**Background**
A rental firm supplies supermarkets with equipment by the month. It needs a shelf scanning robot: a machine that drives itself along the aisles during opening hours and photographs goods and price labels, so that staff know what to refill. Units move between shops by van and get bumped by trolleys, leaned on and wiped down daily. The firm plans about 500 robots over three years, 170 a year.

**Goals**
- Photograph a shelf from the floor to 2.0 m in one pass, from 0.6 to 1.0 m away, with its own light.
- Drive at up to 1 m/s, climb and hold on a 5 percent ramp, and cross 3 mm floor strips.
- Scan for 3 hours on a charge at 24 V and 300 W, and recharge unattended within 8 hours.
- Notice people on every side and stop before touching them. Carry a stop control outside.
- Let one person roll a stopped robot out of the aisle.
- Let a technician change the battery on the shop floor with hand tools.

**Constraints**
- At most 650 mm wide, 650 mm long and 2.2 m high, to pass shoppers and fit the vans.
- At most 95 kg.
- No toppling under a sideways push of a fifth of its weight at 1.5 m.
- A hand pressing with 100 N must not loosen any cover or window.
- The firm's docks have two sprung contacts, 46 mm apart and 80 mm above the floor, that reach 30 mm forward and give 8 A.
- Indoor use, IP20.
- Build cost about 15,000 euros, with at most 80,000 euros of tooling in all.
- The maker builds shop and warehouse machines. It has machining, sheet metal, plastics, printing, paint and electronics assembly, and buys in castings, extrusions and mouldings.

# The design

**What the brief comes down to**

I specify 75 kg. Adding up the pieces gives nearer 84 kg, still to be weighed, so I size for 84 kg, or 824 N.

- Driving: 84 kg × (0.5 m/s² + 5 percent of 9.81) = 83 N. With about 16 N of rolling drag, that is 100 N, or 3.7 N m at each 150 mm wheel.
- Standing: a fifth of the weight is 165 N at 1.5 m.
- Seeing: 2 m of shelf from 0.6 m away, so one camera isn't enough.

**1. A fixed tower on one side**

A single camera on a lift would have to stop at every bay. I use six fixed cameras, 290 mm apart, from 360 to 1,810 mm up. Each sees 24.8 degrees up and down. The end ones tilt 10 degrees outward, so at 0.6 m the top view reaches 1,810 + 600 × tan 34.8° = 2,227 mm and the lowest reaches the floor.

A central tower would balance better, but the body is 977 mm high and its lower cameras would look into it. The tower therefore stands at the left edge, with lamps and cameras in its outer face.

**2. Paying for the lopsided tower**

The 12 kg battery sits on the chassis floor. A 6.4 kg steel plate, 340 x 124 x 20, stands outside the right wheel. Without it the centre of mass would lie 44 mm left of the middle; with it, 23 mm. The centre of mass is 427 mm up.

**3. Two sprung wheels between four unsprung castors**

Sprung castors would let the tower sway, and one degree moves its top by 35 mm. So the castors are bolted down and the drive wheels move.

- Each wheel hangs on a 20 mm milled aluminium arm that swings 5 degrees each way, or 11 mm at the wheel. Where a 5 percent ramp begins, a wheel midway between the castors needs about 5 mm.
- The spring gives 1.75 N/mm × 50 mm = 87 N. Its lever is 195 mm against the wheel's 125 mm, so it puts 136 N on the tyre. The arm's own weight brings that to about 170 N.
- Motor and 20:1 gearbox give 0.32 × 20 × 0.9 = 5.76 N m, say 5.7, against the 3.7 needed. The gearbox is rated for 20 N m.
- At the 15 N m peak, the wheel key presses on the aluminium hub with 15,000 / 8.5 / (9 × 2) = 98 MPa, well under the yield of 6061-T6.
- The tyre's middle plane falls within the pair of 6004 bearings, so the wheel's load doesn't overhang them.
- The spring brakes hold 2 × 0.2 × 20 / 0.075 = 107 N. The ramp pulls with 41 N.

**4. One open gap all round for the safety scanners**

Two 270-degree scanners hang at opposite corners, front right and rear left. They look out at 248 mm through a gap between the skirt, which ends at 230 mm, and the status band, which starts at 256 mm. One scanner on the roof would miss legs close to the body.

At 1 m/s the robot brakes at 1.2 m/s² and needs 0.57 m including reaction; the protective field is 0.9 m. Four depth cameras look down from body and head.

**5. Frame: folded plate below, slotted profile above**

The chassis is one 5 mm steel plate, folded so that the battery floor lies at 26 mm and the castor shelves at 85 mm. Four posts carry a 6 mm aluminium top plate and, above it, a 5 mm deck.

The tower's spine is an 80 x 80 slotted aluminium profile. A welded tube would need a drilled place for each bracket; here brackets clamp anywhere along a slot. A 29 mm beam under the deck takes the spine's foot to the two left posts, and two folded gussets brace the spine and carry the computers. Finned aluminium rails cool the lamps and seat the tower's covers.

**6. Covers that suit 170 a year**

Injection moulds for ten covers, some over a metre long, would break the tooling limit. The large covers are vacuum formed from 3 mm ABS on simple tools and routed. Injection moulding is kept for small repeated pieces: six camera plates and two head hoods per robot. Bezels, tabs and frames are printed in PA12 without tooling.

The two lit windows sit on frames bonded behind the cover, so a pressing hand loads a wide glue line. A damaged cover is replaced with what is bonded in it, and its neighbours stay in use.

**7. Power, cables and air**

- The battery holds 25.6 V × 45 Ah = 1,152 Wh, or 3.8 hours at 300 W. With the robot switched off, it charges in 45 / 8 = 5.6 hours.
- Camera data and lamp power climb opposite faces of the spine, tied at intervals. The heavy main pair runs by itself, and most cable holes have grommets.
- Two filtered fans blow air from the base up the computers' fins. A third clears the tower's head.

**How the pieces are made**

- Laser cut and mostly folded: chassis, plates, gussets, brackets.
- Turned: axles, hubs, posts, bearing housings.
- Milled: drive arms.
- Sawn and drilled: spine, rails, tower beam.
- Thermoformed: ten ABS covers and two opal acrylic windows.
- Printed in nylon powder: frames, tabs, bezels, tower foot.
- Moulded: camera plates, head hoods, rubber tyres.
- Etched and soldered: five types of circuit board.
- Bought: castors, drives, battery, scanners, cameras, computers, fans.

**Order of assembly**

1. Castors, posts and finished drive units go on the chassis.
2. Counterweight, dock contacts, drivers and battery follow.
3. The top plate goes on over slack springs; two jack screws then preload them.
4. The tower is built on a bench and screwed to the deck, and both go on together.
5. Computers, tray and most of the remaining wiring follow.
6. The tower's covers go on first, then the body's, with the skirts and hatch last.

For service, the hood lifts off its three ball studs without tools. The battery slides out rearward once the rear skirt and a small gate are off.

**Check against the brief**

- Shelf to 2.0 m from 0.6 m: met, 2.2 m. Neighbouring views overlap by at least a quarter. Whether the lamps give sharp labels on the move, out to 1.0 m, is to be tested.
- 1 m/s: met. It takes 127 rpm at the wheel, and the motor gives 3,000 / 20 = 150.
- 5 percent ramp: met, 5.7 N m against 3.7, and the brakes hold.
- 3 mm strips: to be tested. The rear castors need about 125 N, against 152 N of rated thrust.
- 3 hours: met on paper, 3.8 hours. Recharge: to be tested. It takes 5.6 hours at the full 8 A, but 45 Ah in 8 hours needs 5.6 A, so the docked robot itself may draw 2.4 A at most. The two computers alone take 2 × 45 / 25.6 = 3.5 A at their rating, so they must sleep on the dock, which the model doesn't provide for yet.
- Size: met, about 560 x 584 x 2,000 mm against 650 x 650 x 2,200.
- Mass: met at 75 or 84 kg, against 95.
- Toppling: missed. With the castors turned inward, they stand 190 - 25 - 23 = 142 mm from the centre of mass: 824 N × 142 mm / 1,500 mm = 78 N, against 165 N. Even a centred mass would give only 91 N. The narrow castor track is the cause, and I chose it for the aisle. A fifth of any weight at 1.5 m needs 0.2 × 1,500 = 300 mm from centre of mass to floor contact, so the supports must stand that far out on both sides, with only 25 mm a side to spare in the 650 mm allowed. Castors would swing 25 + 25 + 31.5 = 82 mm past that line, so narrow omni wheels, which don't swivel, must replace them. Strips, ramp, wheel loads and the 95 kg have to be worked out again.
- People on every side: missed for toes and anything low, otherwise to be tested. The scanners see all round at 248 mm, but for a sliver under 25 mm wide ahead of the tower's foot. In a turn their field reaches only 0.1 m beyond the corners' sweep, so a toe could be touched. Lower objects are seen only by cameras outside the safety circuit, and there is no bumper. Safety-rated sensors low in the skirt must join the stop circuit, and the turning field must reach past the sweep by a foot's length plus the stopping distance. Both reaches have to be worked out so that the robot still gets onto ramp and dock, and turns will take more of the aisle.
- Stop control: met. An emergency stop with a red 30 mm mushroom head stands 18 mm out of a yellow ring in the rear cover, 606 mm up; 0.6 to 1.7 m is usual. Below the rear light panel it would sit at 385 mm, 215 mm too low. The tray behind the cover leaves no room to go higher, so it is at the low end of a standing person's reach.
- Rolling a stopped robot: met while the battery has charge for the brake release. With no battery, a push has to overcome brakes, gears and drag: 107 / 0.9 + 16 = 135 N. The sprung tyres carry 2 × 170 N of the weight, so applied higher than about (824 - 340) × 185 / 135 = 663 mm, that starts to lift the castors on the pusher's side. A brake release worked by hand must be added.
- Battery change with hand tools: to be tested.
- 100 N hand: to be tested.
- Van rides, trolley bumps, leaning and wiping: to be tested, the acrylic also with the shops' cleaners, as alcohol can craze it.
- Dock: met. The contacts stand 46 mm apart; their flat faces span 75 to 95 mm above the floor and lie 21 mm inside the skirt's front, within the dock's 30 mm reach. That leaves only 5 mm for a dock that stands low, so the firm must say how much its docks vary in height.
- IP20: to be tested.
- Cost: not costed. Formed covers, printed small pieces and the stock profile serve it. Before release, the build has to be priced against 15,000 euros and all tooling against 80,000.

**Too easy to tip, too blind near the floor**

The model that follows doesn't yet contain the changes named under toppling, people, recharge and rolling. All hold up its release: until they are built and tried, no robot goes among shoppers.

design.py (build123d, millimetres) builds the pieces and their assembly, and ends with product, the parts list, where each made piece names the folder of its shop programs. Part 1 of 4:

FILE: design.py
"""Shelf scanning robot: a two-wheeled base, a body with the computers, and a camera and lamp tower on its left. +y is forward."""
import math
from functools import cache

from build123d import *


# ---- Covers. A plan is (z, half width, front y, rear y, front corner radius, rear corner radius).
WALL = 3  # formed ABS
BOND = 0.1  # glue line
GAP = 0.8  # all round whatever sits in a formed cover's opening
SEAM = 1
SPLIT_Y = -163  # seam between front and rear covers
SIDE_CROWN, REAR_CROWN, FRONT_CROWN, HOOD_CROWN = 2.5, 4, 5, 21  # degrees at which each crowned side ends
SKIRT = ((28, 260, 293, -289, 44, 100), (230, 253, 286, -281, 37, 93))  # the lower edge doesn't tuck under
SKIRT_EDGE_R, SKIRT_LEDGE = 6, 16
ARCH_Z, ARCH_X, ARCH_Y = 66, (138, 176), -105  # the skirt's edge rises over the rear castors
FRONT_ARCH = (20, 84, 40, 8)
BAND_Z, BAND_H, BAND_T, BAND_FLAT = 256, 17, 4, 8
LOWER = ((273, 252, 285, -273, 33, 95), (654, 226, 246, -247, 33, 88))
HOOD = ((656, 226, 287, -247, 30, 88), (1008, 202, 189, -250, 52, 72))
LEAN = math.degrees(math.atan2(LOWER[0][1] - LOWER[1][1], LOWER[1][0] - LOWER[0][0]))
ROOF_Y, ROOF_Z, ROOF_R, ROOF_R_ACROSS, ROOF_EDGE_R = 140, 977, 1080, 2000, 38
LID_HALF, LID_REAR, LID_R = 180, -226, 50
BROW_Y, BROW_HALF, BROW_ANGLE = 234, 222, 42  # the hood's chin is cut back at this angle
NOTCH = ((-42, 656), (42, 656), (30, 699), (-30, 699))
MOUTH_HALF, MOUTH_DIP = 190, 10
EYEBROW_Y, EYEBROW_RISE = (-110, 180), 24
GRILLE_Y, GRILLE_PITCH, GRILLE_SLOTS = -56, 9, 10
SCREEN = (833, 196, 126, 14)  # centre z, width, height, corner radius
REAR_PANEL = (496, 244, 128, 24)
SCOOP_TOP, SCOOP_KNEE, SCOOP_END, SCOOP_DEEP, SCOOP_HALF, SCOOP_RIM_R = 854, 806, 668, 24, 122, 12
SLOT = (840, 62, 20, 3.5)
BUTTON_Z, BUTTON_CUP_D, BUTTON_Y, BUTTON_H, BUTTON_HEAD_D = 606, 54, -238, 32, 30  # as high as the tray allows
DOCK = (82, 118, 52, 6)
HATCH_X, HATCH = -199, (168, 78, 62, 6)
BREAKER_X, BREAKER_Z, BREAKER_Y = -176, 172, -265  # the rocker ends 2 mm under the hatch's face
ROCKER_HOLE, NAIL_SLOT, NAIL_SLOT_Y = (BREAKER_Z, 18, 26, 1.5), (7, 24), -248.5
HATCH_EDGE_R = 0.8  # blunts the inner rim and the nail slot's lip, which meet the skirt's corner at a slant
SKIRT_SCREW_X, SKIRT_SCREW_Z = 39, 42

# ---- Tower. u is the distance fore or aft of its middle.
TOWER_Y, TOWER_EDGE_X, TOWER_BACK_X, TOWER_HALF = -20, -280, -104, 143
TOWER_DRAFT, TOWER_CROWN, TOWER_CORNER_R, TOWER_BACK_R = 3, 9, 55, 400
TOWER_SEAM_Z, TOWER_TOP, TOWER_TOP_R, TOWER_TOP_DRAFT = 716, 2000, 20, 1
HEAD_X, HEAD_Z, HEAD_SIZE, HEAD_R, HEAD_RIM, HEAD_ROOT = -199, 1932, 136, 14, 5, 106
HEAD_U, HEAD_KINK_Z, HEAD_KINK, HEAD_SEAT, HEAD_DRAFT = 150, 1938, 16, 3.6, 0.7
HEAD_BLEND_R, HEAD_LEDGE_R, WINDOW_SUNK, WINDOW_SCREW = 5, 32, 0.5, 54
LENS_AT, LENS_RING_D, LENS_RING_H, LENS_HOLE_D = (46, -24), 27, 3, 20  # in the rear head window
VENT_Z, VENT_PITCH, VENT_ROWS, VENT_U, VENT_H = 1874, 13, 8, (6, 58), 6
POD_Z, POD_W, POD_H, POD_TILT = 1826, 44, 76, 40
PORT_X, PORT_Z, PORT_D = -197, 1324, 24
FACE_X, FACE_CROWN, FACE_HALF, FACE_LAND = -281, 11, 139, 113
FACE_Z = (270, 1077, 1995)  # bottom, seam, top
FACE_SCREW_U = 128
FACE_SCREW_Z = ([287 + 195 * k for k in range(5)], [1087 + 190 * k for k in range(5)])
LAMP_U, LAMP_PITCH, LAMPS_A_BOARD = 71, 60, 7
LAMP_Z = [330 + LAMP_PITCH * k for k in range(4 * LAMPS_A_BOARD)]
FILL_PITCH = 157
REAR_COLUMN_Z = [420 + FILL_PITCH * k for k in range(10)]
FUNNEL, FUNNEL_R, FUNNEL_FLOOR_X, FUNNEL_SLOPE, FUNNEL_HOLE, FUNNEL_RIM_R = 24, 6, -279, 35, 20, 5
CAMERA_Z = [360 + 290 * k for k in range(6)]
# The sensors stand upright and see 24.8 degrees up and down: their views meet 0.4 m out, and at 0.6 m lap by a quarter from the floor to 2.2 m.
CAMERA_TILT, CAMERA_SWING = [-10, 0, 0, 0, 0, 10], 20  # the lowest looks down and the highest up
PLATE_W, PLATE_H, PLATE_SCREWS, PLATE_SEAT_X = 54, 88, 74, -290.6
CAMERA_WINDOW = (44, 50)
FOOT_Z, FOOT_R, FOOT_X, FOOT_DEEP = (32, 240), 24, -282, 26
FOOT_SCREWS = ((TOWER_Y - LAMP_U, 150), (6, 100))

# ---- Running gear
# 0.32 N m x 20 x 0.9 gives 5.7 N m, or 76 N a wheel; spring and arm load each tyre with 170 N. 130 rpm is 1 m/s.
# The arms' pivots lie low and far ahead, so a tyre's load changes by only 0.35 of its pull: all four castors stay down
# up to 180 N of thrust (152 N rated) and 135 N of braking in reverse. The brakes give 2 x 0.2 N m x 20, or 107 N, and hold a 12% slope.
# Screws in metal are set with medium threadlocker, unless they have a lock nut.
WHEEL_D, WHEEL_W, WHEEL_X, TREAD = 150, 40, 200, 8
AXLE_Z = WHEEL_D / 2
RATIO = 20
ARM_X, ARM_T, ARM_HUB, ARM_TAIL, ARM_NOSE, SPRING_Y, ARM_SWING = 154, 20, 64, 24, 22, -70, 5
PIVOT_Y, PIVOT_Z = 125, 43.5
FLANGE, PILOT_D, BOLT_CIRCLE = 60, 50, 70  # 60 mm servo flange
BEARING = (20, 42, 12)  # 6004
# Stations along the axle, outward from the arm's inner face
ENCODER_END, BRAKE_END, MOTOR_END, GEARBOX_END = -148, -134, -112, -58
AXLE_START, BEARING_AT, CIRCLIP_AT, HOUSING_END, HUB_AT, SEAT_END, HUB_END, AXLE_END = 6, 30, 54, 58, 60, 77.5, 81, 98
SHAFT_D, SEAT_D, BUSH_D, PIVOT_D, PIVOT_L = 12, 17, 14, 12, 40
RIM_AT = WHEEL_X - ARM_X - WHEEL_W / 2
WHEEL_KEY, SHAFT_KEY = (5, 14, 68.5), (4, 14, 14)  # DIN 6885: width, length, middle
CLEVIS, CLEVIS_Y, CLEVIS_H, CLEVIS_SCREWS = (-27, -11.1, 11.1, 28.7), (-30, 12.5, 20), 25, [(-19, -16), (20, -16)]  # about the pivot
BUFFER_H, SPRING_D, SPRING_WIRE, SPRING_FITTED, SPRING_FREE, SPRING_TRAVEL = 15, 26, 2.2, 70, 120, 17
SPRING_SEAT_T = 1.5
SPRING_Z = AXLE_Z + ARM_TAIL / 2 + SPRING_SEAT_T
CASTOR_X, CASTOR_Y, CASTOR_D, CASTOR_H, CASTOR_TRAIL, CASTOR_HOLES = 190, 210, 63, 85, 25, 48

# ---- Frame
FLOOR_Z, FLOOR_T, WELL_HALF, SHELF_X, SHELF_Y = 26, 5, 130, 225, (136, 244)
WAIST_HALF, FLANGE_WINDOW, FLANGE_WINDOW_Y = 138, (32, 52, 6), -10  # the gearmotors' flanges dip past the floor as the droop buffers give
EDGE_BREAK = 0.3  # chamfer on the cut edges of chassis and deck, on both faces
FLOOR_TOP, SHELF_TOP = FLOOR_Z + FLOOR_T, CASTOR_H + FLOOR_T
SKIRT_LEAN = math.degrees(math.atan2(SKIRT[1][3] - SKIRT[0][3], SKIRT[1][0] - SKIRT[0][0]))
NOSE_HALF, NOSE_Y = 90, 287  # the floor backs the front skirt's lower edge
WEIGHT_X, WEIGHT, WEIGHT_ARCH, WEIGHT_THREAD = 235, (340, 124, 20), (60, 22), 18  # length, height, thickness
TOP_Z, TOP_T, DECK_T = 221, 6, 5
DECK_TOP = BAND_Z + DECK_T
POST_D, POSTS = 20, [(x, y) for x in (-190, 190) for y in (-152, 152)]
POST_STUD_L, POST_STUD_IN = 35, 17  # set with thread locker, short of the tap's lead
POST_NUT, SPACER_D, SPACER_BORE = (13, 24), 22, 16  # DIN 6334 M8 nuts clamp the top plate, and pilot the beam and the spacers
JACK_L, JACK_BORE, JACK_NUT_HOLE, GUIDE_COLLAR, GUIDE_MOUTH = 80, 8.2, 10.5, 12, 14  # the top plate goes on over slack springs; two jack screws then preload them
CASTORS = [(x, y) for y in (-CASTOR_Y, CASTOR_Y) for x in (-CASTOR_X, CASTOR_X)]
SPRINGS = [(s * (ARM_X + ARM_T / 2), SPRING_Y) for s in (-1, 1)]
CABLE_HOLE, CABLE_HOLE_D, PLATE_HOLE_D, TRAY_HOLE_D = (-80, 180), 35, 40, 50
BELT = ((206, 145), (218, -178, 25), (80, -208, 60), (-174, -171))  # inside both rangers' lines of sight
SPINE, SPINE_X, SPINE_TOP, SPINE_SLOT, SLOT_LIP = 80, -165, 1880, 20, 2.5  # thin-walled 80 x 80 profile, slot 8
SPINE_FACE, SPINE_THREAD = SPINE_X - SPINE / 2, 20
BEAM_X, BEAM_W, BEAM_L, BEAM_SINK_D = -168, 72, 328, 19
GUSSET_T, GUSSET_X, TRAY_Z, TRAY_T = 4, (-118, 190), 631, 3
GUSSET_Y = (TOWER_Y - SPINE / 2 - GUSSET_T, TOWER_Y + SPINE / 2)
TRAY_TOP = TRAY_Z + TRAY_T
GUSSET_BOLTS = [(SPINE_X + s * SPINE_SLOT, z) for z in (300, 590) for s in (-1, 1)]
GUSSET_FEET, GUSSET_HEADS, GUSSET_WINDOW, GUSSET_CABLE_HOLE = [(x, 20) for x in (-95, 35, 165)], [(x, -16) for x in (-90, 170)], (-45, 400), (-45, 310)
RAIL_X, RAIL_T, RAIL_U, RAIL_Z, RAIL_NOTCH, RAIL_FINS = -264, 5, (42, 135), (275, 1977), (99, 1860), (94, 104, 114)
RAIL_WEB, RAIL_FIN_H, RAIL_LANDS = 2.5, 21, ((45, 60), (67, 75), (81, 85), (123, 133))  # full thickness only for threads and sensors
RIB_Z, RIB_SCREW_U = [560 + 580 * k for k in range(3)], 51
STRIP_W, STRIP_Z = 22, ((FACE_Z[0] + 4, TOWER_SEAM_Z - 2), (TOWER_SEAM_Z + 2, RAIL_NOTCH[1]))
STAY_U, PORT_U = 122, 139.5
CAMERA_X, CAMERA_BODY, CAMERA_LENS, CAMERA_HOLES, BRACKET_SCREWS = -238, 29, 44, 16, 56
SENSOR_Z, SENSOR_SCREWS = [REAR_COLUMN_Z[k] for k in (0, 4, 8, 9)], 26
HEAD_BEND_U, HEAD_ANGLE, HEAD_REACH, HEAD_FAN_X = 52, 50, 118, -120  # the lenses stand high and close behind the windows, and look 40 degrees down
MAST_Y, REAR_MAST_Y, HANGER_T = 176, -213, 3
SLOT_BEND, SLOT_TILT, SLOT_REACH = (-186, 787), 25, 68  # the lenses stand right behind the slot, square to its wall
EYE, EYE_SCREWS, EYE_PLUG_HOLE, EYE_LAND = (64, 24, 20), 45, 16, 14
TAB_REACH, HOOD_TAB_Z, CATCH_X = 24, 690, 10
HOOD_POSTS, HOOD_POST_D, HOOD_BAR_T = [(x, y) for x in (-125, 125) for y in (-217, -197)], 7.1, 6
NOTCH_FEET, NOTCH_FOOT_T = [(x, 211) for x in (-43, 43)], 4
LID_KEY, LID_KEY_Y, SILL_Y = (100, 12), -206, 226

# ---- Electrics
CHARGE_VOLTS = 29.2  # eight LiFePO4 cells at the end of a charge
BATTERY, BATTERY_AT, STRAP_Y, STRAP_W = (194, 200, 177), (22, -145), -105, 40
STRAP_HALF, STRAP_END, STRAP_H, STRAP_T, PAD_T = BATTERY[0] / 2 + 1, BATTERY[0] / 2 + 27, BATTERY[2] + 4.7, 3, 5
BATTERY_REAR, BATTERY_FRONT = BATTERY_AT[1] - BATTERY[1] / 2, BATTERY_AT[1] + BATTERY[1] / 2
GATE_HALF, GATE_TOP, GATE_T, BATTERY_STOP = 48, 54, 4, (100, 15, 10)
DRIVERS, DRIVER_SCREWS = [(x, 165) for x in (-58, 58)], 96
DOCK_Y, DOCK_WALL, DOCK_SCREWS, BEZEL_SCREW_X = 262, 5, [(x, y) for x in (-34, 34) for y in (232, 277)], 48
DOCK_HALF, DOCK_FOOT, DOCK_FOOT_T, DOCK_RIB_T = 52, (224, 286), 8, 8
DOCK_FACE = DOCK_Y + DOCK_WALL
CONTACTS, CONTACT_W, CONTACT_T, CONTACT_Z, CONTACT_TAIL, CONTACT_STUD = [(x, DOCK_FACE, DOCK[0] + 6) for x in (-23, 23)], 30, 3, (-16, 7), 26, 18
DIODE_AT, DIODE_SCREWS, FUSE_AT, FUSE_SCREWS = (0, 180), 64, (-100, -180), 52
BREAKER_SCREWS, BREAKER_T = [(-212, -214), (-172, -240)], 4
PANEL_X, PANEL_Y, PANEL_BUTTON_X, PANEL_BUTTON_Z, PANEL_BUTTON_D = (-232, -197), -232, -210, (182, 154), 16  # reset and brake release, behind the hatch
HATCH_MAGNETS, HATCH_MAGNET = [(-226, PANEL_Y, HATCH[0]), (BREAKER_X, BREAKER_Y, 144)], (8, 3)
# The rangers stand at opposite corners, and each sees 270 degrees, along two sides. They scan 248 above the floor, between tower foot and band.
LIDARS, LIDAR_TURNS, LIDAR, LIDAR_SCREWS = [(-198, -199), (201, 225)], (135, -45), (60, 60, 56), (52, 30)
COMPUTER, COMPUTER_AT, COMPUTER_HOLES = (160, 230, 70), (105, 470), (120, 244)
RELAY_AT, RELAY_SCREWS, ROUTER_AT, ROUTER_SCREWS, SPEAKER_AT = (-130, 230), 142, (-50, -150), 136, (-70, 95)
POWER_AT, POWER_BOARD, CONTROL_AT, CONTROL_BOARD, GLOW_BOARD = (45, 135), (140, 100), (-108, 110), (130, 90), (160, 90)
PCB_T, STANDOFF, GLOW_PLUG, LUG_T = 1.6, 12, (-55, -36), 0.8
LAMP_BOARD, LAMP_BOARD_HOLES, LAMP_PLUG_X = (410, 30), (-150, 30, 150), -90
FILL_BOARD, FILL_BOARD_HOLES, FILL_PLUG_X = (350, 30), (-130, 27, 130), -60
LAMP_BOARD_Z, FILL_BOARD_Z = LAMP_Z[LAMPS_A_BOARD // 2::LAMPS_A_BOARD], REAR_COLUMN_Z[2:7:4]
FAN, FAN_T, FAN_HOLES, FAN_BORE, FILTER_T = 80, 25, 71.5, 76, 4  # 80 mm fan
# Two fans draw air from the base through the deck and a filter, and blow it up the computers' fins and through the tray.
# They outblow the head fan, so that clean air leaves by the side grille, the camera windows and the head vents.
DECK_FANS, TRAY_VENTS = [(105, -112), (160, 100)], [(105, -136), (105, 68)]
FAN_SLOT, FAN_SLOT_PITCH = 8, 11  # too narrow for a finger
GROMMET_LIP = 2
TIE_Z, EDGE_TIE_Z = [660 + 145 * k for k in range(8)] + [1745], 603


# ---------------------------------------------------------------- outlines

LOW = (Align.CENTER, Align.CENTER, Align.MIN)
HIGH = (Align.CENTER, Align.CENTER, Align.MAX)
UP, DOWN, LEFT, RIGHT, FRONT, REAR = (0, 0, 1), (0, 0, -1), (-1, 0, 0), (1, 0, 0), (0, 1, 0), (0, -1, 0)


def sin(a):
    return math.sin(math.radians(a))


def cos(a):
    return math.cos(math.radians(a))


def tan(a):
    return math.tan(math.radians(a))


def at_y(y):
    """A sketch plane with x and z as its axes; it extrudes toward -y."""
    return Plane.XZ.offset(-y)


def block(x, y, z):
    return Solid.make_box(abs(x[1] - x[0]), abs(y[1] - y[0]), abs(z[1] - z[0]), Plane((min(x), min(y), min(z))))


def outline(corners):
    """A face through corners (x, y) or (x, y, radius)."""
    points, ends = [Vector(c[0], c[1]) for c in corners], []
    for k, c in enumerate(corners):
        p = points[k]
        a, b = (points[k - 1] - p).normalized(), (points[(k + 1) % len(points)] - p).normalized()
        r, half = (c[2] if len(c) > 2 else 0), a.get_angle(b) / 2
        ends.append((p + a * (r / tan(half)), p + (a + b).normalized() * (r / sin(half) - r), p + b * (r / tan(half))) if r else (p, None, p))
    with BuildSketch() as face:
        with BuildLine():
            for k, (start, mid, end) in enumerate(ends):
                if (start - ends[k - 1][2]).length > 1e-5:
                    Line(ends[k - 1][2], start)
                if mid is not None:
                    ThreePointArc(start, mid, end)
        make_face()
    return face.sketch


def strip(path, t, r=None):
    """The section of a bent strip that lies left of the path. A corner's third number, or r, is its inner radius."""
    points, near, far = [Vector(c[0], c[1]) for c in path], [], []
    for k, (p, c) in enumerate(zip(points, path)):
        a = (p - points[k - 1] if k else points[1] - p).normalized()
        b = (points[k + 1] - p).normalized() if k < len(points) - 1 else a
        q = p + Vector(-a.Y - b.Y, a.X + b.X) * (t / (1 + a.dot(b)))
        turn, inner = a.cross(b).Z, c[2] if len(c) > 2 else r or t
        near.append((p.X, p.Y, 0 if abs(turn) < 1e-9 else inner + t * (turn > 0)))
        far.append((q.X, q.Y, 0 if abs(turn) < 1e-9 else inner + t * (turn < 0)))
    return outline(near + far[::-1])


def plan_at(rows, z):
    f = (z - rows[0][0]) / (rows[1][0] - rows[0][0])
    return [a + (b - a) * f for a, b in zip(*rows)][1:]


def plan_corners(rows, z, inset=0, flat=0):
    """Eight tangent arcs, anticlockwise from the middle of the left side: four crowned sides and four corners."""
    half, front, rear, rf, rr = plan_at(rows, z)
    crown = HOOD_CROWN if rows is HOOD else FRONT_CROWN
    slant = math.hypot(1, (rows[1][2] - rows[0][2]) / (rows[1][0] - rows[0][0]))
    half, ends = half - inset, []
    for reach, r, a in ((front - inset * slant, rf - inset, crown), (-rear - inset, rr - inset, REAR_CROWN)):
        x = half - r * cos(SIDE_CROWN) + r * sin(a)
        y, leg = reach - x * tan(a / 2), r * tan((90 - a - SIDE_CROWN) / 2)
        ends.append(((0, y + x * tan(a), x / sin(a) - flat / tan(a)), (x + leg * cos(a), y - leg * sin(a), r), y - r * cos(a) + r * sin(SIDE_CROWN)))
    (nose, (fx, fy, fr), y1), (tail, (bx, by, br), y0) = ends
    side = (half + (y1 + y0) / 2 * tan(SIDE_CROWN), (y1 - y0) / 2, (y1 + y0) / 2 / sin(SIDE_CROWN) - flat / tan(SIDE_CROWN))
    return [(-side[0], *side[1:]), (-bx, -by, br), (0, -tail[1], tail[2]), (bx, -by, br), side, (fx, fy, fr), nose, (-fx, fy, fr)]


def lofted(rows, inset, z0, z1):
    with BuildPart() as form:
        for z in (z0, z1):
            with BuildSketch(Plane.XY.offset(z)):
                add(outline(plan_corners(rows, z, inset)))
        loft(ruled=True)
    return form.part


def on_wall(rows, z, x, y):
    """The place on a cover's inside that is nearest to x, y, with its own x pointing out of the robot."""
    rim = outline(plan_corners(rows, z, WALL + BOND)).face().outer_wire()
    p = rim.closest_points(Vertex(x, y, 0))[0]
    return Location((p.X, p.Y, z), (0, 0, math.degrees(math.atan2(p.Y - y, p.X - x))))


def window(size, y0, y1, grow=0, x=0):
    """A rounded opening (centre z, width, height, radius) that runs along y."""
    z, w, h, r = size
    with BuildPart() as prism:
        with BuildSketch(at_y(max(y0, y1))):
            with Locations((x, z)):
                RectangleRounded(w + 2 * grow, h + 2 * grow, max(r + grow, 1))
        extrude(amount=abs(y1 - y0))
    return prism.part


# ---------------------------------------------------------------- the skin: each form, `inset` inside its outer face

@cache
def skirt_form(inset=0, below=0):
    with BuildPart() as form:
        add(lofted(SKIRT, inset, SKIRT[0][0] - below, SKIRT[1][0] - inset))
        fillet(form.edges().group_by(Axis.Z)[-1], max(SKIRT_EDGE_R - inset, 1))
    return form.part


@cache
def lower_form(inset=0, past=0):
    return lofted(LOWER, inset, LOWER[0][0] - past, LOWER[1][0] + past)


def scoop(inset):
    """The recess in the hood's rear: its floor runs out downward."""
    rear = HOOD[0][3]
    slope = math.degrees(math.atan2(SCOOP_DEEP, SCOOP_KNEE - SCOOP_END))
    floor = Plane((0, rear, SCOOP_END), (1, 0, 0), (0, -cos(slope), sin(slope))).offset(-inset)
    flank, high = 55, (SCOOP_KNEE - SCOOP_END) / cos(slope)
    with BuildPart() as hollow:
        for out in (0, 45):
            grow = out * tan(flank) + inset * tan((90 - flank) / 2)
            half = SCOOP_HALF - SCOOP_DEEP * tan(flank) + grow
            with BuildSketch(floor.offset(out)):
                add(outline([(-half - 40, -60), (half + 40, -60), (half - 4, high + grow, 14 + grow), (4 - half, high + grow, 14 + grow)]))
        loft(ruled=True)
        fillet(hollow.faces().sort_by(Axis(floor.origin, floor.z_dir))[0].edges(), 10 + inset)
    return hollow.part


@cache
def hood_form(inset=0, below=0):
    with BuildPart() as roof:
        with BuildSketch(Plane.YZ):
            with Locations((ROOF_Y, ROOF_Z - ROOF_R)):
                Circle(ROOF_R - inset)
            with Locations((0, ROOF_Z)):
                Rectangle(800, 1000, mode=Mode.INTERSECT)
        spindle = Axis((0, 0, ROOF_Z - ROOF_R_ACROSS), (0, 1, 0))
        revolve(axis=spindle, revolution_arc=24)
    with BuildPart() as form:
        add(lofted(HOOD, inset, HOOD[0][0] - below, HOOD[1][0]))
        add(roof.part.rotate(spindle, -12), mode=Mode.INTERSECT)
        fillet(form.faces().sort_by(Axis.Z)[-1].edges(), ROOF_EDGE_R - inset)
    return form.part


@cache
def rear_hood_form(inset=0, below=0):
    with BuildPart() as form:
        add(hood_form(inset, below))
        add(scoop(inset), mode=Mode.SUBTRACT)
        fillet(form.edges(Select.NEW), SCOOP_RIM_R - inset)
    return form.part


def tower_u(x, inset=0):
    return TOWER_HALF - inset / cos(TOWER_DRAFT) - (x - TOWER_EDGE_X) * tan(TOWER_DRAFT)


def tower_corners(inset=0, past=0):
    """The tower's D-shaped section, from the rear edge of the scanning face round to the front edge."""
    edge = TOWER_EDGE_X - past
    apex = TOWER_BACK_X - TOWER_BACK_R + (TOWER_BACK_R - inset) / cos(TOWER_CROWN)
    u = tower_u(apex, inset) / (1 - tan(TOWER_CROWN) * tan(TOWER_DRAFT))
    x, r = apex - u * tan(TOWER_CROWN), TOWER_CORNER_R - inset
    return [(edge, TOWER_Y - tower_u(edge, inset)), (x, TOWER_Y - u, r), (apex, TOWER_Y, TOWER_BACK_R - inset), (x, TOWER_Y + u, r), (edge, TOWER_Y + tower_u(edge, inset))]


@cache
def tower_form(inset=0, past=0, below=0):
    with BuildPart() as form:
        with BuildSketch(Plane.XY.offset(TOWER_SEAM_Z - below)):
            add(outline(tower_corners(inset, past)))
        extrude(amount=TOWER_TOP)
        split(bisect_by=Plane((TOWER_EDGE_X, 0, TOWER_TOP - inset), z_dir=(sin(TOWER_TOP_DRAFT), 0, cos(TOWER_TOP_DRAFT))), keep=Keep.BOTTOM)
        fillet(form.faces().sort_by(Axis.Z)[-1].edges().sort_by(Axis.X)[1:], TOWER_TOP_R - inset)
    return form.part


def face_section(inset, back, x=FACE_X):
    """The crowned scanning face with its two flat screw lands, solid as far as `back`."""
    r = (FACE_LAND ** 2 + FACE_CROWN ** 2) / (2 * FACE_CROWN)
    with BuildSketch() as section:
        with Locations((x - FACE_CROWN + r, TOWER_Y)):
            Circle(r - inset)
        with Locations((x + inset, TOWER_Y)):
            Rectangle(2 * r, 2 * r, align=(Align.MIN, Align.CENTER))
        with Locations((back, TOWER_Y)):
            Rectangle(100, 2 * (FACE_HALF + 4 * inset), align=(Align.MAX, Align.CENTER), mode=Mode.INTERSECT)
    return section.sketch


def openings(z0, z1):
    """(y, z) of the lamp and sensor openings between two heights."""
    return [(TOWER_Y + side * LAMP_U, z) for side, column in ((1, LAMP_Z), (-1, REAR_COLUMN_Z)) for z in column if z0 < z < z1]


def face_form(z0, z1, inset=0, back=-270):
    with BuildPart() as funnel:
        grow = inset * tan((90 - FUNNEL_SLOPE) / 2)
        with BuildSketch(Plane.ZY.offset(-FUNNEL_FLOOR_X - inset)):
            RectangleRounded(FUNNEL + 2 * grow, FUNNEL + 2 * grow, FUNNEL_R + grow)
        extrude(amount=18)
        draft(funnel.faces().sort_by(Axis.X)[1:-1], Plane.YZ.offset(FUNNEL_FLOOR_X + inset), FUNNEL_SLOPE)
    with BuildPart() as form:
        with BuildSketch(Plane.XY.offset(z0 - 2 * inset)):
            add(face_section(inset, back + inset))
        extrude(amount=z1 - z0 + 4 * inset)
        with Locations(*[(0, y, z) for y, z in openings(z0, z1)]):
            add(funnel.part, mode=Mode.SUBTRACT)
        fillet([e for rim in form.faces().filter_by(GeomType.CYLINDER).sort_by(SortBy.AREA)[-1].inner_wires() for e in rim.edges()], FUNNEL_RIM_R - inset)
    return form.part


# ---------------------------------------------------------------- base covers

FAR = 2100
AHEAD, BEHIND = (SPLIT_Y + SEAM / 2, FAR), (-FAR, SPLIT_Y - SEAM / 2)
ALL = (-FAR, FAR)
# Each half slides on level: slots in the ears of its ledge run under the heads of four studs, and two screws from outside hold it
LEDGE_X = 238
LEDGE_STUDS = [[(s * x, y) for x, y in half for s in (-1, 1)] for half in (((LEDGE_X, -150), (110, 268)), ((LEDGE_X, -176), (120, -263)))]
LEDGE_SLOT, LEDGE_SLOT_L, LEDGE_EAR = 9, 20, 26


def ledge_opening():
    with BuildSketch() as opening:
        rim = add(outline(plan_corners(SKIRT, SKIRT[1][0], SKIRT_LEDGE))).wire()
        with Locations((-LEDGE_X, SPLIT_Y), (LEDGE_X, SPLIT_Y)):
            sides = SlotCenterToCenter(2 * LEDGE_SLOT_L, LEDGE_EAR, rotation=90, mode=Mode.SUBTRACT)
        with Locations(*LEDGE_STUDS[0][2:], *LEDGE_STUDS[1][2:]):
            ends = Circle(LEDGE_EAR / 2, mode=Mode.SUBTRACT)
        fillet([v for v in opening.vertices() if v.distance_to(rim) + min(v.distance_to(sides), v.distance_to(ends)) < 0.01], 9)
    return opening.sketch


def ledge_slots(k):
    with BuildSketch() as slots:
        with Locations(*[(x, y + (k - 0.5) * LEDGE_SLOT_L) for x, y in LEDGE_STUDS[k]]):
            SlotCenterToCenter(LEDGE_SLOT_L + 2, LEDGE_SLOT, rotation=90)
    return slots.sketch


def skirt_half(span, slots):
    with BuildPart() as skirt:
        add(skirt_form())
        add(skirt_form(WALL, 5), mode=Mode.SUBTRACT)
        with BuildSketch(Plane.XY.offset(SKIRT[1][0])):
            add(ledge_opening())
            add(slots)
        extrude(amount=WALL + 1, both=True, mode=Mode.SUBTRACT)
        add(block(ALL, span, ALL), mode=Mode.INTERSECT)
    return skirt.part


def make_front_skirt():
    with BuildPart() as skirt:
        add(skirt_half(AHEAD, ledge_slots(0)))
        add([window(DOCK, 250, 320), *[window(FRONT_ARCH, 250, 320, x=s * ARCH_X[1]) for s in (-1, 1)]], mode=Mode.SUBTRACT)
        with BuildSketch(Plane.YZ):
            add(outline([(AHEAD[0], ARCH_Z), (AHEAD[0] - 5, ARCH_Z), (AHEAD[0] - 5, 0), (ARCH_Y, 0), (ARCH_Y, SKIRT[0][0])]))
        extrude(amount=300, both=True, mode=Mode.SUBTRACT)
    return skirt.part


def make_rear_skirt():
    with BuildPart() as skirt:
        add(skirt_half(BEHIND, ledge_slots(1)))
        with BuildSketch(at_y(0)):
            add(outline([(ARCH_X[0], 0), (300, 0), (300, ARCH_Z), (ARCH_X[1], ARCH_Z, 12), (ARCH_X[0], SKIRT[0][0])]))
            with Locations((SKIRT_SCREW_X, SKIRT_SCREW_Z)):
                Circle(2.25)
            mirror(about=Plane.YZ)
        extrude(amount=320, mode=Mode.SUBTRACT)
        add(window(HATCH, -320, -200, x=HATCH_X), mode=Mode.SUBTRACT)
    return skirt.part


def make_hatch():
    """The main breaker's rocker stands in its hole. Two magnets hold it, and a nail in the slot pulls it off the reset and brake release buttons."""
    x, y, _ = HATCH_MAGNETS[0]
    with BuildPart() as hatch:
        add(window(HATCH, -320, -200, -0.6, HATCH_X))
        add(skirt_form(WALL, 5), mode=Mode.SUBTRACT)
        fillet(hatch.edges(Select.NEW), HATCH_EDGE_R)
        add(window((BREAKER_Z, 18, NAIL_SLOT[1] + 5, 3), -320, y - 9, x=x))
        add([window((HATCH[0], 2.4, 44, 1), -320, BREAKER_Y, x=BREAKER_X + s * 13.5) for s in (-1, 1)])  # ribs that bear on the bracket
        with Locations(*[seat(at, REAR) for at in HATCH_MAGNETS]):  # magnet bosses
            Cylinder(HATCH_MAGNET[0] / 2 + 1.6, 30, align=LOW)
            Cylinder(HATCH_MAGNET[0] / 2 + BOND, HATCH_MAGNET[1], align=LOW, mode=Mode.SUBTRACT)
        add(skirt_form(), mode=Mode.INTERSECT)
        add(window(ROCKER_HOLE, -320, BREAKER_Y, x=BREAKER_X), mode=Mode.SUBTRACT)
        with BuildSketch(Plane.YZ.offset(x + 6)):
            with Locations((NAIL_SLOT_Y, BREAKER_Z)):
                RectangleRounded(*NAIL_SLOT, 2)
        extrude(amount=-30, mode=Mode.SUBTRACT)
        fillet(hatch.faces().sort_by(SortBy.AREA)[-1].inner_wires().sort_by(Axis.X)[0].edges(), HATCH_EDGE_R)
    return hatch.part


def band_path(inset):
    """The status band's line, from the tower's rear face round to its front face."""
    corners = plan_corners(LOWER, LOWER[0][0], inset, BAND_FLAT)
    (sx, sy, _), (bx, by, _), (fx, fy, _) = corners[0], corners[1], corners[-1]
    y0, y1 = TOWER_Y - TOWER_HALF, TOWER_Y + TOWER_HALF
    return [(bx + (sx - bx) * (y0 - by) / (sy - by), y0), *corners[1:], (fx + (sx - fx) * (y1 - fy) / (sy - fy), y1)]


def band(inset, t, z, high):
    with BuildPart() as ring:
        with BuildSketch(Plane.XY.offset(z)):
            add(strip(band_path(inset + t)[::-1], t))
        extrude(amount=high)
    return ring.part


def make_status_band():
    return band(0, BAND_T, BAND_Z, BAND_H - 0.3)


def foot_outline(inset, top):
    low, half = FOOT_Z[0] + inset, TOWER_HALF - inset
    return outline([(TOWER_Y - half, top), (TOWER_Y - half, low, FOOT_R - inset), (TOWER_Y + half, low, FOOT_R - inset), (TOWER_Y + half, top)])


def make_tower_foot():
    with BuildPart() as foot:
        with BuildSketch():  # the rim follows the crown of the face
            add(face_section(0, FOOT_X + 1, FOOT_X))
        extrude(amount=FOOT_Z[1])
        with BuildSketch(Plane.YZ.offset(FOOT_X)) as rim:
            add(foot_outline(0, FOOT_Z[1]))
            add(foot_outline(4, FOOT_Z[1] + 1), mode=Mode.SUBTRACT)
        extrude(amount=-FACE_CROWN - 1, mode=Mode.INTERSECT)
        extrude(rim.sketch, amount=FOOT_DEEP)
        with BuildSketch(Plane.YZ.offset(FOOT_X + WALL)):  # ledge, two bars and their screw bosses
            add(foot_outline(3, FOOT_Z[1] - WALL - 0.4))
            add(foot_outline(7, FOOT_Z[1] + 1), mode=Mode.SUBTRACT)
            with Locations(*[(TOWER_Y, z) for _, z in FOOT_SCREWS]):
                Rectangle(2 * TOWER_HALF - 8, 3)
            with Locations(*FOOT_SCREWS):
                Circle(6)
                Circle(1.4, mode=Mode.SUBTRACT)
        extrude(amount=FOOT_DEEP - WALL)
        add(skirt_form(-2 * BOND, 5), mode=Mode.SUBTRACT)
    return foot.part


def make_foot_face():
    """Its lid is the floor of the groove through which the rear ranger looks along the left side."""
    top, back, lip = FOOT_Z[1], FOOT_X + FOOT_DEEP, TOWER_HALF - 7.5
    with BuildPart() as face:
        with BuildSketch():
            add(face_section(0, FOOT_X + WALL, FOOT_X))
        crown = extrude(amount=top)
        with BuildSketch(Plane.XY.offset(FOOT_Z[0] + 8)):
            add(face_section(WALL, FOOT_X + 10, FOOT_X))
        extrude(amount=top - WALL - FOOT_Z[0] - 8, mode=Mode.SUBTRACT)
        with Locations(*[Location((FOOT_X + WALL, y, z), (0, -90, 0)) for y, z in (*FOOT_SCREWS, (TOWER_Y - LAMP_U, top - 14))]):
            Cone(7, 16, 12, align=LOW)
            with Locations((0, 0, WALL)):
                Cone(4.5, 14, 12, align=LOW, mode=Mode.SUBTRACT)
            Cylinder(2, 30, mode=Mode.SUBTRACT)
        add(crown, mode=Mode.INTERSECT)
        add([block((FOOT_X + WALL, back), ALL, (top - WALL, top)), block((back - WALL, back), (TOWER_Y - lip, TOWER_Y + lip), (SKIRT[1][0] + SEAM, top))])
        with BuildSketch(Plane.YZ):
            add(foot_outline(4.4, top + 1))
        extrude(amount=-320, mode=Mode.INTERSECT)
    return face.part


def make_tower_sole():
    """The groove's roof: bonded on the deck's edge, it closes the tower from below."""
    top = FACE_Z[0] - SEAM
    with BuildPart() as sole:
        add(block((-FAR, 0), ALL, (top - WALL, top)))
        with BuildSketch(Plane.XY.offset(BAND_Z)):
            add(outline(plan_corners(LOWER, LOWER[0][0], 0, BAND_FLAT)))
        extrude(amount=top - BAND_Z)
        with BuildSketch(Plane.XY.offset(BAND_Z), Plane.XY.offset(top - DECK_T)):
            add(outline(plan_corners(LOWER, LOWER[0][0], WALL, BAND_FLAT)))
        extrude(amount=DECK_T, mode=Mode.SUBTRACT)
        with BuildSketch():
            add(face_section(0, FACE_X + 42))
        extrude(amount=top, mode=Mode.INTERSECT)
    return sole.part


# ---------------------------------------------------------------- body covers

def tower_way():
    """The room that the body covers leave for the tower."""
    with BuildPart() as way:
        with BuildSketch():
            add(outline(tower_corners(-SEAM, 20)))
            add(outline([(-320, -320), (-LID_HALF, -320), (-LID_HALF, TOWER_Y), (-320, TOWER_Y)]))
        extrude(amount=FAR)
    return way.part


def bow(a, b, z, rise):
    """Three points of an arc over a cover's edge."""
    return (a, z), ((a + b) / 2, z + rise), (b, z)


def segment(points):
    with BuildSketch() as face:
        with BuildLine():
            ThreePointArc(*points)
            Polyline(points[2], (points[1][0], 2 * points[0][1] - points[1][1]), points[0])
        make_face()
    return face.sketch


MOUTH = bow(-MOUTH_HALF, MOUTH_HALF, LOWER[1][0], -MOUTH_DIP)  # under the sensor notch
BROW = bow(-BROW_HALF, BROW_HALF, HOOD[0][0], NOTCH[2][1] - HOOD[0][0])
EYEBROW = bow(*EYEBROW_Y, HOOD[0][0], EYEBROW_RISE)  # over the air outlet


def make_front_cover():
    with BuildPart() as cover:
        add(lower_form())
        add(lower_form(WALL, 5), mode=Mode.SUBTRACT)
        add(block(ALL, AHEAD, ALL), mode=Mode.INTERSECT)
        add(tower_way(), mode=Mode.SUBTRACT)
        with BuildSketch(at_y(300)):
            add(segment(MOUTH))
        extrude(amount=100, mode=Mode.SUBTRACT)
    return cover.part


def make_rear_cover():
    with BuildPart() as cover:
        add(lower_form())
        add(lower_form(WALL, 5), mode=Mode.SUBTRACT)
        add(block(ALL, BEHIND, ALL), mode=Mode.INTERSECT)
        add(window(REAR_PANEL, -320, -200), mode=Mode.SUBTRACT)
        with Locations(at_y(-260) * Location((0, BUTTON_Z))):
            Cylinder(BUTTON_CUP_D / 2, 40, mode=Mode.SUBTRACT)
    return cover.part


def hood_edge(grow=0):
    """The roof runs on over the rear hood as a lid: this is its edge, and the seam to the right side."""
    half, rear, y = LID_HALF + grow, LID_REAR - grow, AHEAD[0] - 0.99 * grow
    return [(-half, rear, LID_R + grow), (half, rear, LID_R + grow), (half, y, 11 - grow), (260, y)]


def brow_plane(inset=0):
    return Plane((0, BROW_Y, HOOD[0][0]), (1, 0, 0), (0, -cos(BROW_ANGLE), sin(BROW_ANGLE))).offset(inset)


def make_hood():
    low = HOOD[0][0]
    with BuildPart() as hood:
        add(hood_form())
        add(hood_form(WALL, 5), mode=Mode.SUBTRACT)
        with BuildSketch():
            add(outline([(-300, AHEAD[0]), (-LID_HALF, AHEAD[0]), *hood_edge(), (260, 320), (-300, 320)]))
        extrude(amount=FAR, mode=Mode.INTERSECT)
        add(tower_way(), mode=Mode.SUBTRACT)
        add(window(SCREEN, 150, 320), mode=Mode.SUBTRACT)
        with BuildSketch(at_y(300)):
            add(segment(BROW))
        extrude(amount=100, mode=Mode.SUBTRACT)
        with BuildSketch(Plane.YZ.offset(200)):
            add(segment(EYEBROW))
        extrude(amount=60, mode=Mode.SUBTRACT)
    return hood.part


def make_rear_hood():
    with BuildPart() as hood:
        add(rear_hood_form())
        add(rear_hood_form(WALL, 5), mode=Mode.SUBTRACT)
        add(block(ALL, BEHIND, ALL), mode=Mode.INTERSECT)
        with BuildSketch(Plane.XY.offset(SCOOP_TOP + 20)):
            add(outline([(-LID_HALF - SEAM, SPLIT_Y + 20), *hood_edge(SEAM), (300, 0)]))
        extrude(amount=100, mode=Mode.SUBTRACT)
        add(window(SLOT, -320, -200, GAP), mode=Mode.SUBTRACT)
    return hood.part


def notch(grow):
    with BuildPart() as prism:
        with BuildSketch(at_y(320)):
            add(outline([(x + math.copysign(grow, x), z + (grow if z > HOOD[0][0] else 0)) for x, z in NOTCH]))
        extrude(amount=120)
    return prism.part


@cache
def chin():
    """The slanted wall that closes the hood's chin, with the lip by which it is bonded in."""
    with BuildPart() as room:
        add(hood_form(2 * WALL, 5))
        split(bisect_by=brow_plane(WALL))
    with BuildPart() as wall:
        add(hood_form(WALL + BOND))
        split(bisect_by=brow_plane())
        split(bisect_by=brow_plane(12), keep=Keep.BOTTOM)
        add(room.part, mode=Mode.SUBTRACT)
        add(block((-MOUTH_HALF, MOUTH_HALF), ALL, ALL), mode=Mode.INTERSECT)
    return wall.part


def make_right_brow():
    with BuildPart() as brow:
        add(chin())
        add(notch(SEAM), mode=Mode.SUBTRACT)
        add(block((NOTCH[2][0] + SEAM, FAR), ALL, ALL), mode=Mode.INTERSECT)
    return brow.part


def make_left_brow():
    with BuildPart() as brow:
        add(make_right_brow())
        mirror(about=Plane.YZ, mode=Mode.REPLACE)
    return brow.part


NOTCH_SLOT = brow_plane().location * Location((0, 26))
NOTCH_EYE = NOTCH_SLOT * Location((0, 0, WALL + 0.5 + EYE[2]), (0, 180, 0))


def make_notch_bezel():
    """It stands on the tray with its camera, so that the hood lifts off without a cable."""
    half, y = EYE[0] / 2 + 0.3, NOTCH_FEET[0][1]
    cradle = [spot(NOTCH_SLOT, (0, s * EYE[1] / 2, deep))[1:] for s, deep in ((-1, 2), (0.5, 2), (1, EYE[2]), (1, EYE[2] + WALL + 2.5), (-1, EYE[2] + WALL + 2.5))]
    with BuildPart() as bezel:
        add(notch(0))
        add(chin(), mode=Mode.INTERSECT)
        split(bisect_by=Plane.XY.offset(NOTCH[2][1] - 1.5), keep=Keep.BOTTOM)
        with BuildSketch(Plane(NOTCH_SLOT)):
            SlotOverall(46, 16)
        extrude(amount=WALL + 1, both=True, mode=Mode.SUBTRACT)
        with BuildSketch(Plane.YZ.offset(half), Plane.YZ.offset(-half - 2.5)):  # cheeks, camera seat and foot
            add(outline([*cradle, (y - 11, TRAY_TOP), (y + 11, TRAY_TOP), (y + 11, HOOD[0][0] + 3)]))
        extrude(amount=2.5)
        with Locations(NOTCH_EYE):
            Box(2 * half, EYE[1], 2, align=HIGH)
        with BuildSketch(Plane(NOTCH_EYE)):
            add(holes(*EYE_HOLES))
        extrude(amount=-2, mode=Mode.SUBTRACT)
        with BuildSketch(Plane.XY.offset(TRAY_TOP)):
            with Locations((0, y)):
                RectangleRounded(2 * NOTCH_FEET[1][0] + 14, 22, 4)
            add(holes((4.5, NOTCH_FEET)), mode=Mode.SUBTRACT)
        extrude(amount=NOTCH_FOOT_T)
    return bezel.part


def make_slot_bezel():
    with BuildPart() as flange:
        add(window(SLOT, -320, -200, 4))
        add(rear_hood_form(WALL + BOND, 5), mode=Mode.INTERSECT)
    with BuildPart() as bezel:
        add(window(SLOT, -320, -200))
        add(rear_hood_form(), mode=Mode.INTERSECT)
        add(flange.part)
        add([rear_hood_form(WALL + 1.6, 5), window(SLOT, -320, -200, -1.3)], mode=Mode.SUBTRACT)
    return bezel.part


def make_mouth_sill():
    """The dished ledge that closes the body under the hood's chin."""
    top = LOWER[1][0]
    with BuildPart() as sill:
        add(block(ALL, (SILL_Y, 300), (top - 20, top)))  # bonding flange
        add(lower_form(2 * WALL, 5), mode=Mode.SUBTRACT)
        with BuildSketch(at_y(300)):
            add(segment(bow(-MOUTH_HALF - 30, MOUTH_HALF + 30, top, -MOUTH_DIP - WALL)))
        extrude(amount=300 - SILL_Y)
        with BuildSketch(at_y(300)):
            add(segment(MOUTH))
        extrude(amount=300 - SILL_Y - WALL, mode=Mode.SUBTRACT)
        add(lower_form(WALL + BOND, 5), mode=Mode.INTERSECT)
        add(block((10 - MOUTH_HALF, MOUTH_HALF - 10), ALL, (0, top)), mode=Mode.INTERSECT)
    return sill.part


def make_side_grille():
    """The recessed lip behind the eyebrow, with the air slots."""
    top, span = LOWER[1][0], (EYEBROW_Y[0] - 5, EYEBROW_Y[1] + 5)
    with BuildPart() as grille:
        add(lofted(LOWER, WALL + BOND, top - 14, top))
        add(lofted(LOWER, 6, top - 3, top + EYEBROW_RISE + 8))
        add(lofted(LOWER, 8, top - 20, top + 40), mode=Mode.SUBTRACT)
        add(block((0, FAR), span, ALL), mode=Mode.INTERSECT)
        with Locations(*[(220, GRILLE_Y + GRILLE_PITCH * k, top + 14) for k in range(GRILLE_SLOTS)]):
            Box(40, 5, 22, mode=Mode.SUBTRACT)
    return grille.part


def pane(form, size, y0, y1):
    with BuildPart() as glass:
        add(window(size, y0, y1, -GAP))
        add(form(), mode=Mode.INTERSECT)
        add(form(WALL, 5), mode=Mode.SUBTRACT)
    return glass.part


def pane_frame(form, size, y0, y1):
    """Bonded behind a cover, it carries the pane"""
    with BuildPart() as frame:
        add(window(size, y0, y1, 9))
        add(window(size, y0, y1, -5), mode=Mode.SUBTRACT)
        add(form(WALL + BOND, 5), mode=Mode.INTERSECT)
        add(form(WALL + 5, 5), mode=Mode.SUBTRACT)
    return frame.part


def make_front_screen():
    return pane(hood_form, SCREEN, 150, 320)


def make_screen_frame():
    return pane_frame(hood_form, SCREEN, 150, 320)


def make_rear_light_panel():
    return pane(lower_form, REAR_PANEL, -320, -200)


def make_panel_frame():
    return pane_frame(lower_form, REAR_PANEL, -320, -200)


def make_button_cup():
    """The stop button's yellow ground: a ring, so that the rear cover slips on over the head."""
    seat = at_y(BUTTON_Y - 1) * Location((0, BUTTON_Z))
    with BuildPart() as flange:
        with Locations(seat):
            Cylinder(BUTTON_CUP_D / 2 + 5, 40, align=LOW)
        add(lower_form(WALL + BOND, 5), mode=Mode.INTERSECT)
        add(lower_form(2 * WALL, 5), mode=Mode.SUBTRACT)
    with BuildPart() as cup:
        with Locations(seat):
            Cylinder(BUTTON_CUP_D / 2 - GAP, 40, align=LOW)
        add(lower_form(), mode=Mode.INTERSECT)
        add(flange.part)
        with Locations(seat):
            Cylinder(BUTTON_HEAD_D / 2 + 1, 100, mode=Mode.SUBTRACT)
    return cup.part


# ---------------------------------------------------------------- tower covers

def head_opening(side, grow):
    return window((HEAD_Z, HEAD_SIZE, HEAD_SIZE, HEAD_R), TOWER_Y + side * HEAD_ROOT, side * 300, grow, HEAD_X)


def tower_shell(side):
    with BuildPart() as shell:
        add(tower_form())
        add(tower_form(WALL, 5, 5), mode=Mode.SUBTRACT)
        add(block(ALL, (TOWER_Y + side * SEAM / 2, side * FAR), ALL), mode=Mode.INTERSECT)
        add(head_opening(side, GAP), mode=Mode.SUBTRACT)
        with Locations(at_y(TOWER_Y + side * TOWER_HALF) * Location((PORT_X, PORT_Z))):
            Cylinder(PORT_D / 2, 40, mode=Mode.SUBTRACT)
        with BuildSketch(Plane.YZ.offset(TOWER_BACK_X)):
            with Locations(*[(TOWER_Y + side * sum(VENT_U) / 2, VENT_Z + VENT_PITCH * k) for k in range(VENT_ROWS)]):
                SlotOverall(VENT_U[1] - VENT_U[0], VENT_H)
            with Locations((TOWER_Y, POD_Z)):
                SlotOverall(POD_H, POD_W, rotation=90)
        extrude(amount=15, both=True, mode=Mode.SUBTRACT)
    return shell.part


def make_front_tower_shell():
    return tower_shell(1)


def make_rear_tower_shell():
    return tower_shell(-1)


def make_tower_edge_cover():
    with BuildPart() as cover:
        with BuildSketch():
            add(outline([(0, 0), (42, 0, 2), (72, TOWER_SEAM_Z - SEAM - FACE_Z[0], 2), (0, TOWER_SEAM_Z - SEAM - FACE_Z[0])]))
        extrude(amount=WALL)
    return cover.part


def head_line(inset, reach):
    """The kinked front of a head hood in y and z, about the middle of its window."""
    y, z = HEAD_U - inset, HEAD_KINK_Z - HEAD_Z + inset * tan(HEAD_KINK / 2)
    return [(y, -reach), (y, z, 40 + inset), (y + (reach - z) * tan(HEAD_KINK), reach)]


def beyond_head(inset):
    with BuildPart() as air:
        with BuildSketch(Plane.YZ):
            add(outline([*head_line(inset, 80), (250, 80), (250, -80)]))
        extrude(amount=80, both=True)
    return air.part


def head_tube(inset, draft_angle, r=HEAD_R):
    with BuildPart() as tube:
        for y in (0, 90):
            less = inset + y * tan(draft_angle)
            with BuildSketch(at_y(HEAD_ROOT + BOND + y)):
                RectangleRounded(HEAD_SIZE - 2 * less, HEAD_SIZE - 2 * less, r - less)
        loft(ruled=True)
    return tube.part

def head_moulding():
    with BuildPart() as rebate:
        add(head_tube(HEAD_RIM + 0.5, -HEAD_DRAFT))
        add(beyond_head(HEAD_SEAT), mode=Mode.INTERSECT)
    with BuildPart() as room:
        add(head_tube(WALL, HEAD_DRAFT))
        add(beyond_head(HEAD_SEAT + 2), mode=Mode.SUBTRACT)
    with BuildPart() as hood:
        add(head_tube(0, HEAD_DRAFT))
        add(beyond_head(0), mode=Mode.SUBTRACT)
        fillet(hood.edges().filter_by(lambda e: e.bounding_box().min.Y > HEAD_U - 1), 2.5)
        add([room.part, rebate.part, head_tube(HEAD_RIM + 3, HEAD_DRAFT, HEAD_RIM + 3 + HEAD_LEDGE_R)], mode=Mode.SUBTRACT)  # a ledge stays for the window
    return hood.part


HEADS = [Location((HEAD_X, TOWER_Y, HEAD_Z), (0, 0, a)) for a in (0, 180)]
WINDOW_SCREWS = [Location((s * WINDOW_SCREW, *head_line(WINDOW_SUNK, WINDOW_SCREW)[1 - s]), (-90 - a, 0, 0)) for s, a in ((1, 0), (-1, HEAD_KINK))]
LENS_SEAT = Location((LENS_AT[0], HEAD_U - WINDOW_SUNK, LENS_AT[1]), (-90, 0, 0))


def make_head_hood():
    with BuildPart() as hood:
        add(head_moulding())
        with Locations(*WINDOW_SCREWS):
            Hole(1.7, 8)
    return hood.part


def make_front_head_blend():
    """The adhesive that fills the gap round a head hood, tooled to a fillet."""
    with BuildPart() as shell:
        add(tower_form())
        add(head_opening(1, GAP), mode=Mode.SUBTRACT)
    hood = window((HEAD_Z + 20, HEAD_SIZE, HEAD_SIZE + 40, HEAD_R), -300, 300, -0.6, HEAD_X)
    with BuildPart() as bead:
        add(tower_form())
        add(hood)
        fillet(bead.edges(Select.NEW), HEAD_BLEND_R)
        split(bisect_by=Plane.XY.offset(HEAD_Z + HEAD_SIZE / 2 - HEAD_R - 1), keep=Keep.BOTTOM)
        add(hood, mode=Mode.SUBTRACT)
        add(tower_form())
        split(bisect_by=at_y(TOWER_Y + HEAD_ROOT + 2 * BOND), keep=Keep.BOTTOM)
        add([shell.part, tower_form(WALL, 5, 5)], mode=Mode.SUBTRACT)
        add(HEADS[0] * head_tube(-BOND / 2, HEAD_DRAFT), mode=Mode.SUBTRACT)
    return bead.part


def make_rear_head_blend():
    with BuildPart() as bead:
        add(make_front_head_blend())
        mirror(about=at_y(TOWER_Y), mode=Mode.REPLACE)
    return bead.part


def make_head_window():
    half = HEAD_SIZE / 2 - HEAD_RIM - 0.3
    line = head_line(WINDOW_SUNK, half)
    line[2] = head_line(WINDOW_SUNK, half - 1)[2]
    with BuildPart() as glass:
        with BuildSketch(Plane.YZ):
            add(strip(line, WALL))
        extrude(amount=half, both=True)
        fillet(glass.edges().filter_by(lambda e: abs(e.length - WALL) < 0.01 and abs(e.center().Z) > half - 3), HEAD_R - HEAD_RIM)
        with Locations(*WINDOW_SCREWS):
            Hole(1.8, WALL)
    return glass.part


def make_rear_head_window():
    with BuildPart() as glass:
        add(make_head_window())
        with Locations(LENS_SEAT):
            Hole(LENS_HOLE_D / 2, WALL)
    return glass.part


def make_lens_ring():
    bore, neck = 7 + 2 * BOND, LENS_HOLE_D / 2 - 0.4
    return turned([(bore, -10), (neck, -10), (neck, 0), (LENS_RING_D / 2, 0), (LENS_RING_D / 2, LENS_RING_H, 1.2), (bore + 3, LENS_RING_H), (bore, 1)])


POD_EYE = Location((TOWER_BACK_X + 9, TOWER_Y, POD_Z - 8), (0, 90 + POD_TILT, 0))


def make_camera_pod():
    back = Plane.YZ.offset(TOWER_BACK_X - 6.5)
    with BuildPart() as flange:  # bonded behind the rear shell
        with BuildSketch(back):
            with Locations((TOWER_Y, POD_Z)):
                SlotOverall(POD_H + 12, POD_W + 12, rotation=90)
        extrude(amount=5)
        add(tower_form(WALL + BOND, 5, 5), mode=Mode.INTERSECT)
        add(block(ALL, (-FAR, TOWER_Y - SEAM), ALL), mode=Mode.INTERSECT)
    with BuildPart() as pod:
        with BuildSketch(back):
            with Locations((TOWER_Y, POD_Z)):
                SlotOverall(POD_H - 2 * GAP, POD_W - 2 * GAP, rotation=90)
        extrude(amount=8)
        fillet(pod.faces().sort_by(Axis.X)[-1].edges(), 1.4)
        add(flange.part)
        with Locations(POD_EYE):
            Cone(14, 11, 26, align=HIGH)
            Cylinder(7 + BOND, 80, mode=Mode.SUBTRACT)
        split(bisect_by=back)
    return pod.part


def scan_face(k):
    z0, z1 = FACE_Z[k] + k * SEAM / 2, FACE_Z[k + 1] - (1 - k) * SEAM / 2
    cameras = [(TOWER_Y, z) for z in CAMERA_Z if z0 < z < z1]
    screws = [(TOWER_Y + side * FACE_SCREW_U, z) for side in (-1, 1) for z in FACE_SCREW_Z[k]]
    with BuildPart() as face:
        add(face_form(z0, z1))
        add(face_form(z0, z1, WALL), mode=Mode.SUBTRACT)
        if k:
            with BuildSketch(Plane.YZ):
                with Locations((TOWER_Y, z1)):
                    Rectangle(2 * TOWER_HALF, 2 * TOWER_TOP_R)
                    RectangleRounded(2 * FACE_HALF, 100, TOWER_TOP_R - 4, align=(Align.CENTER, Align.MAX), mode=Mode.SUBTRACT)
            extrude(amount=-320, mode=Mode.SUBTRACT)
        with BuildSketch(Plane.YZ):
            with Locations(*openings(z0, z1)):
                Circle(FUNNEL_HOLE / 2)
            with Locations(*screws):
                Circle(2.25)
            with Locations(*cameras):
                RectangleRounded(*CAMERA_WINDOW, 6)
                with GridLocations(0, PLATE_SCREWS, 1, 2):
                    Circle(1.7)
        extrude(amount=-320, mode=Mode.SUBTRACT)
        with BuildSketch(Plane.YZ.offset(FACE_X + 1)):
            with Locations(*screws):
                Circle(5.5)
        with BuildSketch(Plane.YZ.offset(PLATE_SEAT_X)):
            with Locations(*cameras):
                RectangleRounded(PLATE_W + 1, PLATE_H + 1, 4)
        extrude(amount=-5, mode=Mode.SUBTRACT)
    return face.part


def make_lower_scan_face():
    return scan_face(0)


def make_upper_scan_face():
    return scan_face(1)


def make_camera_plate():
    with BuildPart() as plate:
        with BuildSketch():
            RectangleRounded(PLATE_W, PLATE_H, 3.5)
        extrude(amount=2)
        with BuildSketch():
            RectangleRounded(CAMERA_WINDOW[0] - 0.6, CAMERA_WINDOW[1] - 0.6, 5.7)
        extrude(amount=-3)
        for z, grow in ((-3, 0), (2, 8)):
            with BuildSketch(Plane.XY.offset(z)):
                RectangleRounded(30 + grow, 36 + grow, 4 + grow / 2)
        loft(mode=Mode.SUBTRACT)
        with GridLocations(0, PLATE_SCREWS, 1, 2):
            Hole(1.7)
    return plate.part


# ---------------------------------------------------------------- cover fixings

def grid(w, h, x=0, y=0):
    """The corners of a rectangle; two points if it has no width or no height."""
    return sorted({(x + a * w / 2, y + b * h / 2) for a in (-1, 1) for b in (-1, 1)})


def board_holes(size, x=0, y=0):
    return grid(size[0] - 10, size[1] - 10, x, y)


def holes(*sets):
    """A sketch of round holes from pairs of a diameter and its places."""
    return Sketch([Face(Wire.make_circle(d / 2)).moved(Location(tuple(p))) for d, places in sets for p in places])


def seat(point, way, x_dir=None):
    """A place whose z points along `way`."""
    return Plane(origin=point, x_dir=x_dir, z_dir=way).location


def spot(frame, point):
    return tuple((frame * Location(point)).position)


def tab_places(rows, z, sides, rear=()):
    return [on_wall(rows, z, x, y) for x, y in (*sides, *[(x, -235) for x in rear])]


COVER_FIXINGS = [(215, -135), (215, 185), (-215, 185)]
PEG_TABS = tab_places(LOWER, LOWER[0][0] + 3, COVER_FIXINGS)
SCREW_TABS = tab_places(LOWER, TRAY_TOP, COVER_FIXINGS, (-100, 100))
CATCH_TABS = tab_places(LOWER, LOWER[0][0] + 3, [], (-110, 110))
STUD_TABS = tab_places(HOOD, HOOD_TAB_Z, [(210, -100), (210, 150), (-210, 150)])
CATCH_MAGNET = seat((-CATCH_X, 0, 10), (1, 0, 0))


def tab_holes(tabs):
    return [tuple((tab * Location((-TAB_REACH, 0))).position)[:2] for tab in tabs]


def make_peg_tab():
    drop = DECK_TOP - PEG_TABS[0].position.Z
    with BuildPart() as tab:
        with BuildSketch(Plane.XZ):
            add(outline([(0, 0), (-30 * tan(LEAN), 30), (-5, 30), (-5, 16), (-15, 6), (-15, drop + 4, 3), (-31, drop + 4), (-31, drop), (-7, drop), (-7, 0)]))
        extrude(amount=12, both=True)
        with Locations((-TAB_REACH, 0, drop)):
            Cylinder(3, DECK_T + 2, align=HIGH)
        chamfer(tab.edges().sort_by(Axis.Z)[0], 1)
    return tab.part


def make_catch_tab():
    """Carries a magnet that draws the rear cover's lower edge against a steel angle on the deck."""
    with BuildPart() as tab:
        with BuildSketch(Plane.XZ):
            add(outline([(0, 0), (-20 * tan(LEAN), 20), (-CATCH_X, 20), (-CATCH_X, 0)]))
        extrude(amount=12, both=True)
        with Locations(CATCH_MAGNET):
            Cylinder(6 + BOND, 3, align=LOW, mode=Mode.SUBTRACT)
    return tab.part


def make_catch_angle():
    drop = DECK_TOP - CATCH_TABS[0].position.Z
    with BuildPart() as angle:
        with BuildSketch(Plane.XZ):
            add(strip([(-TAB_REACH - 8, drop), (-CATCH_X, drop), (-CATCH_X, 20)], 2))
        extrude(amount=10, both=True)
        with Locations((-TAB_REACH, 0)):
            Hole(2.25)
    return angle.part


def make_screw_tab():
    with BuildPart() as tab:
        with BuildSketch(Plane.XZ):
            add(outline([(24 * tan(LEAN), -24), (-4 * tan(LEAN), 4), (-32, 4), (-32, 0), (-4, 0, 2), (-2, -24)]))
        extrude(amount=12, both=True)
        with Locations((-TAB_REACH, 0)):
            Hole(2.25)
    return tab.part
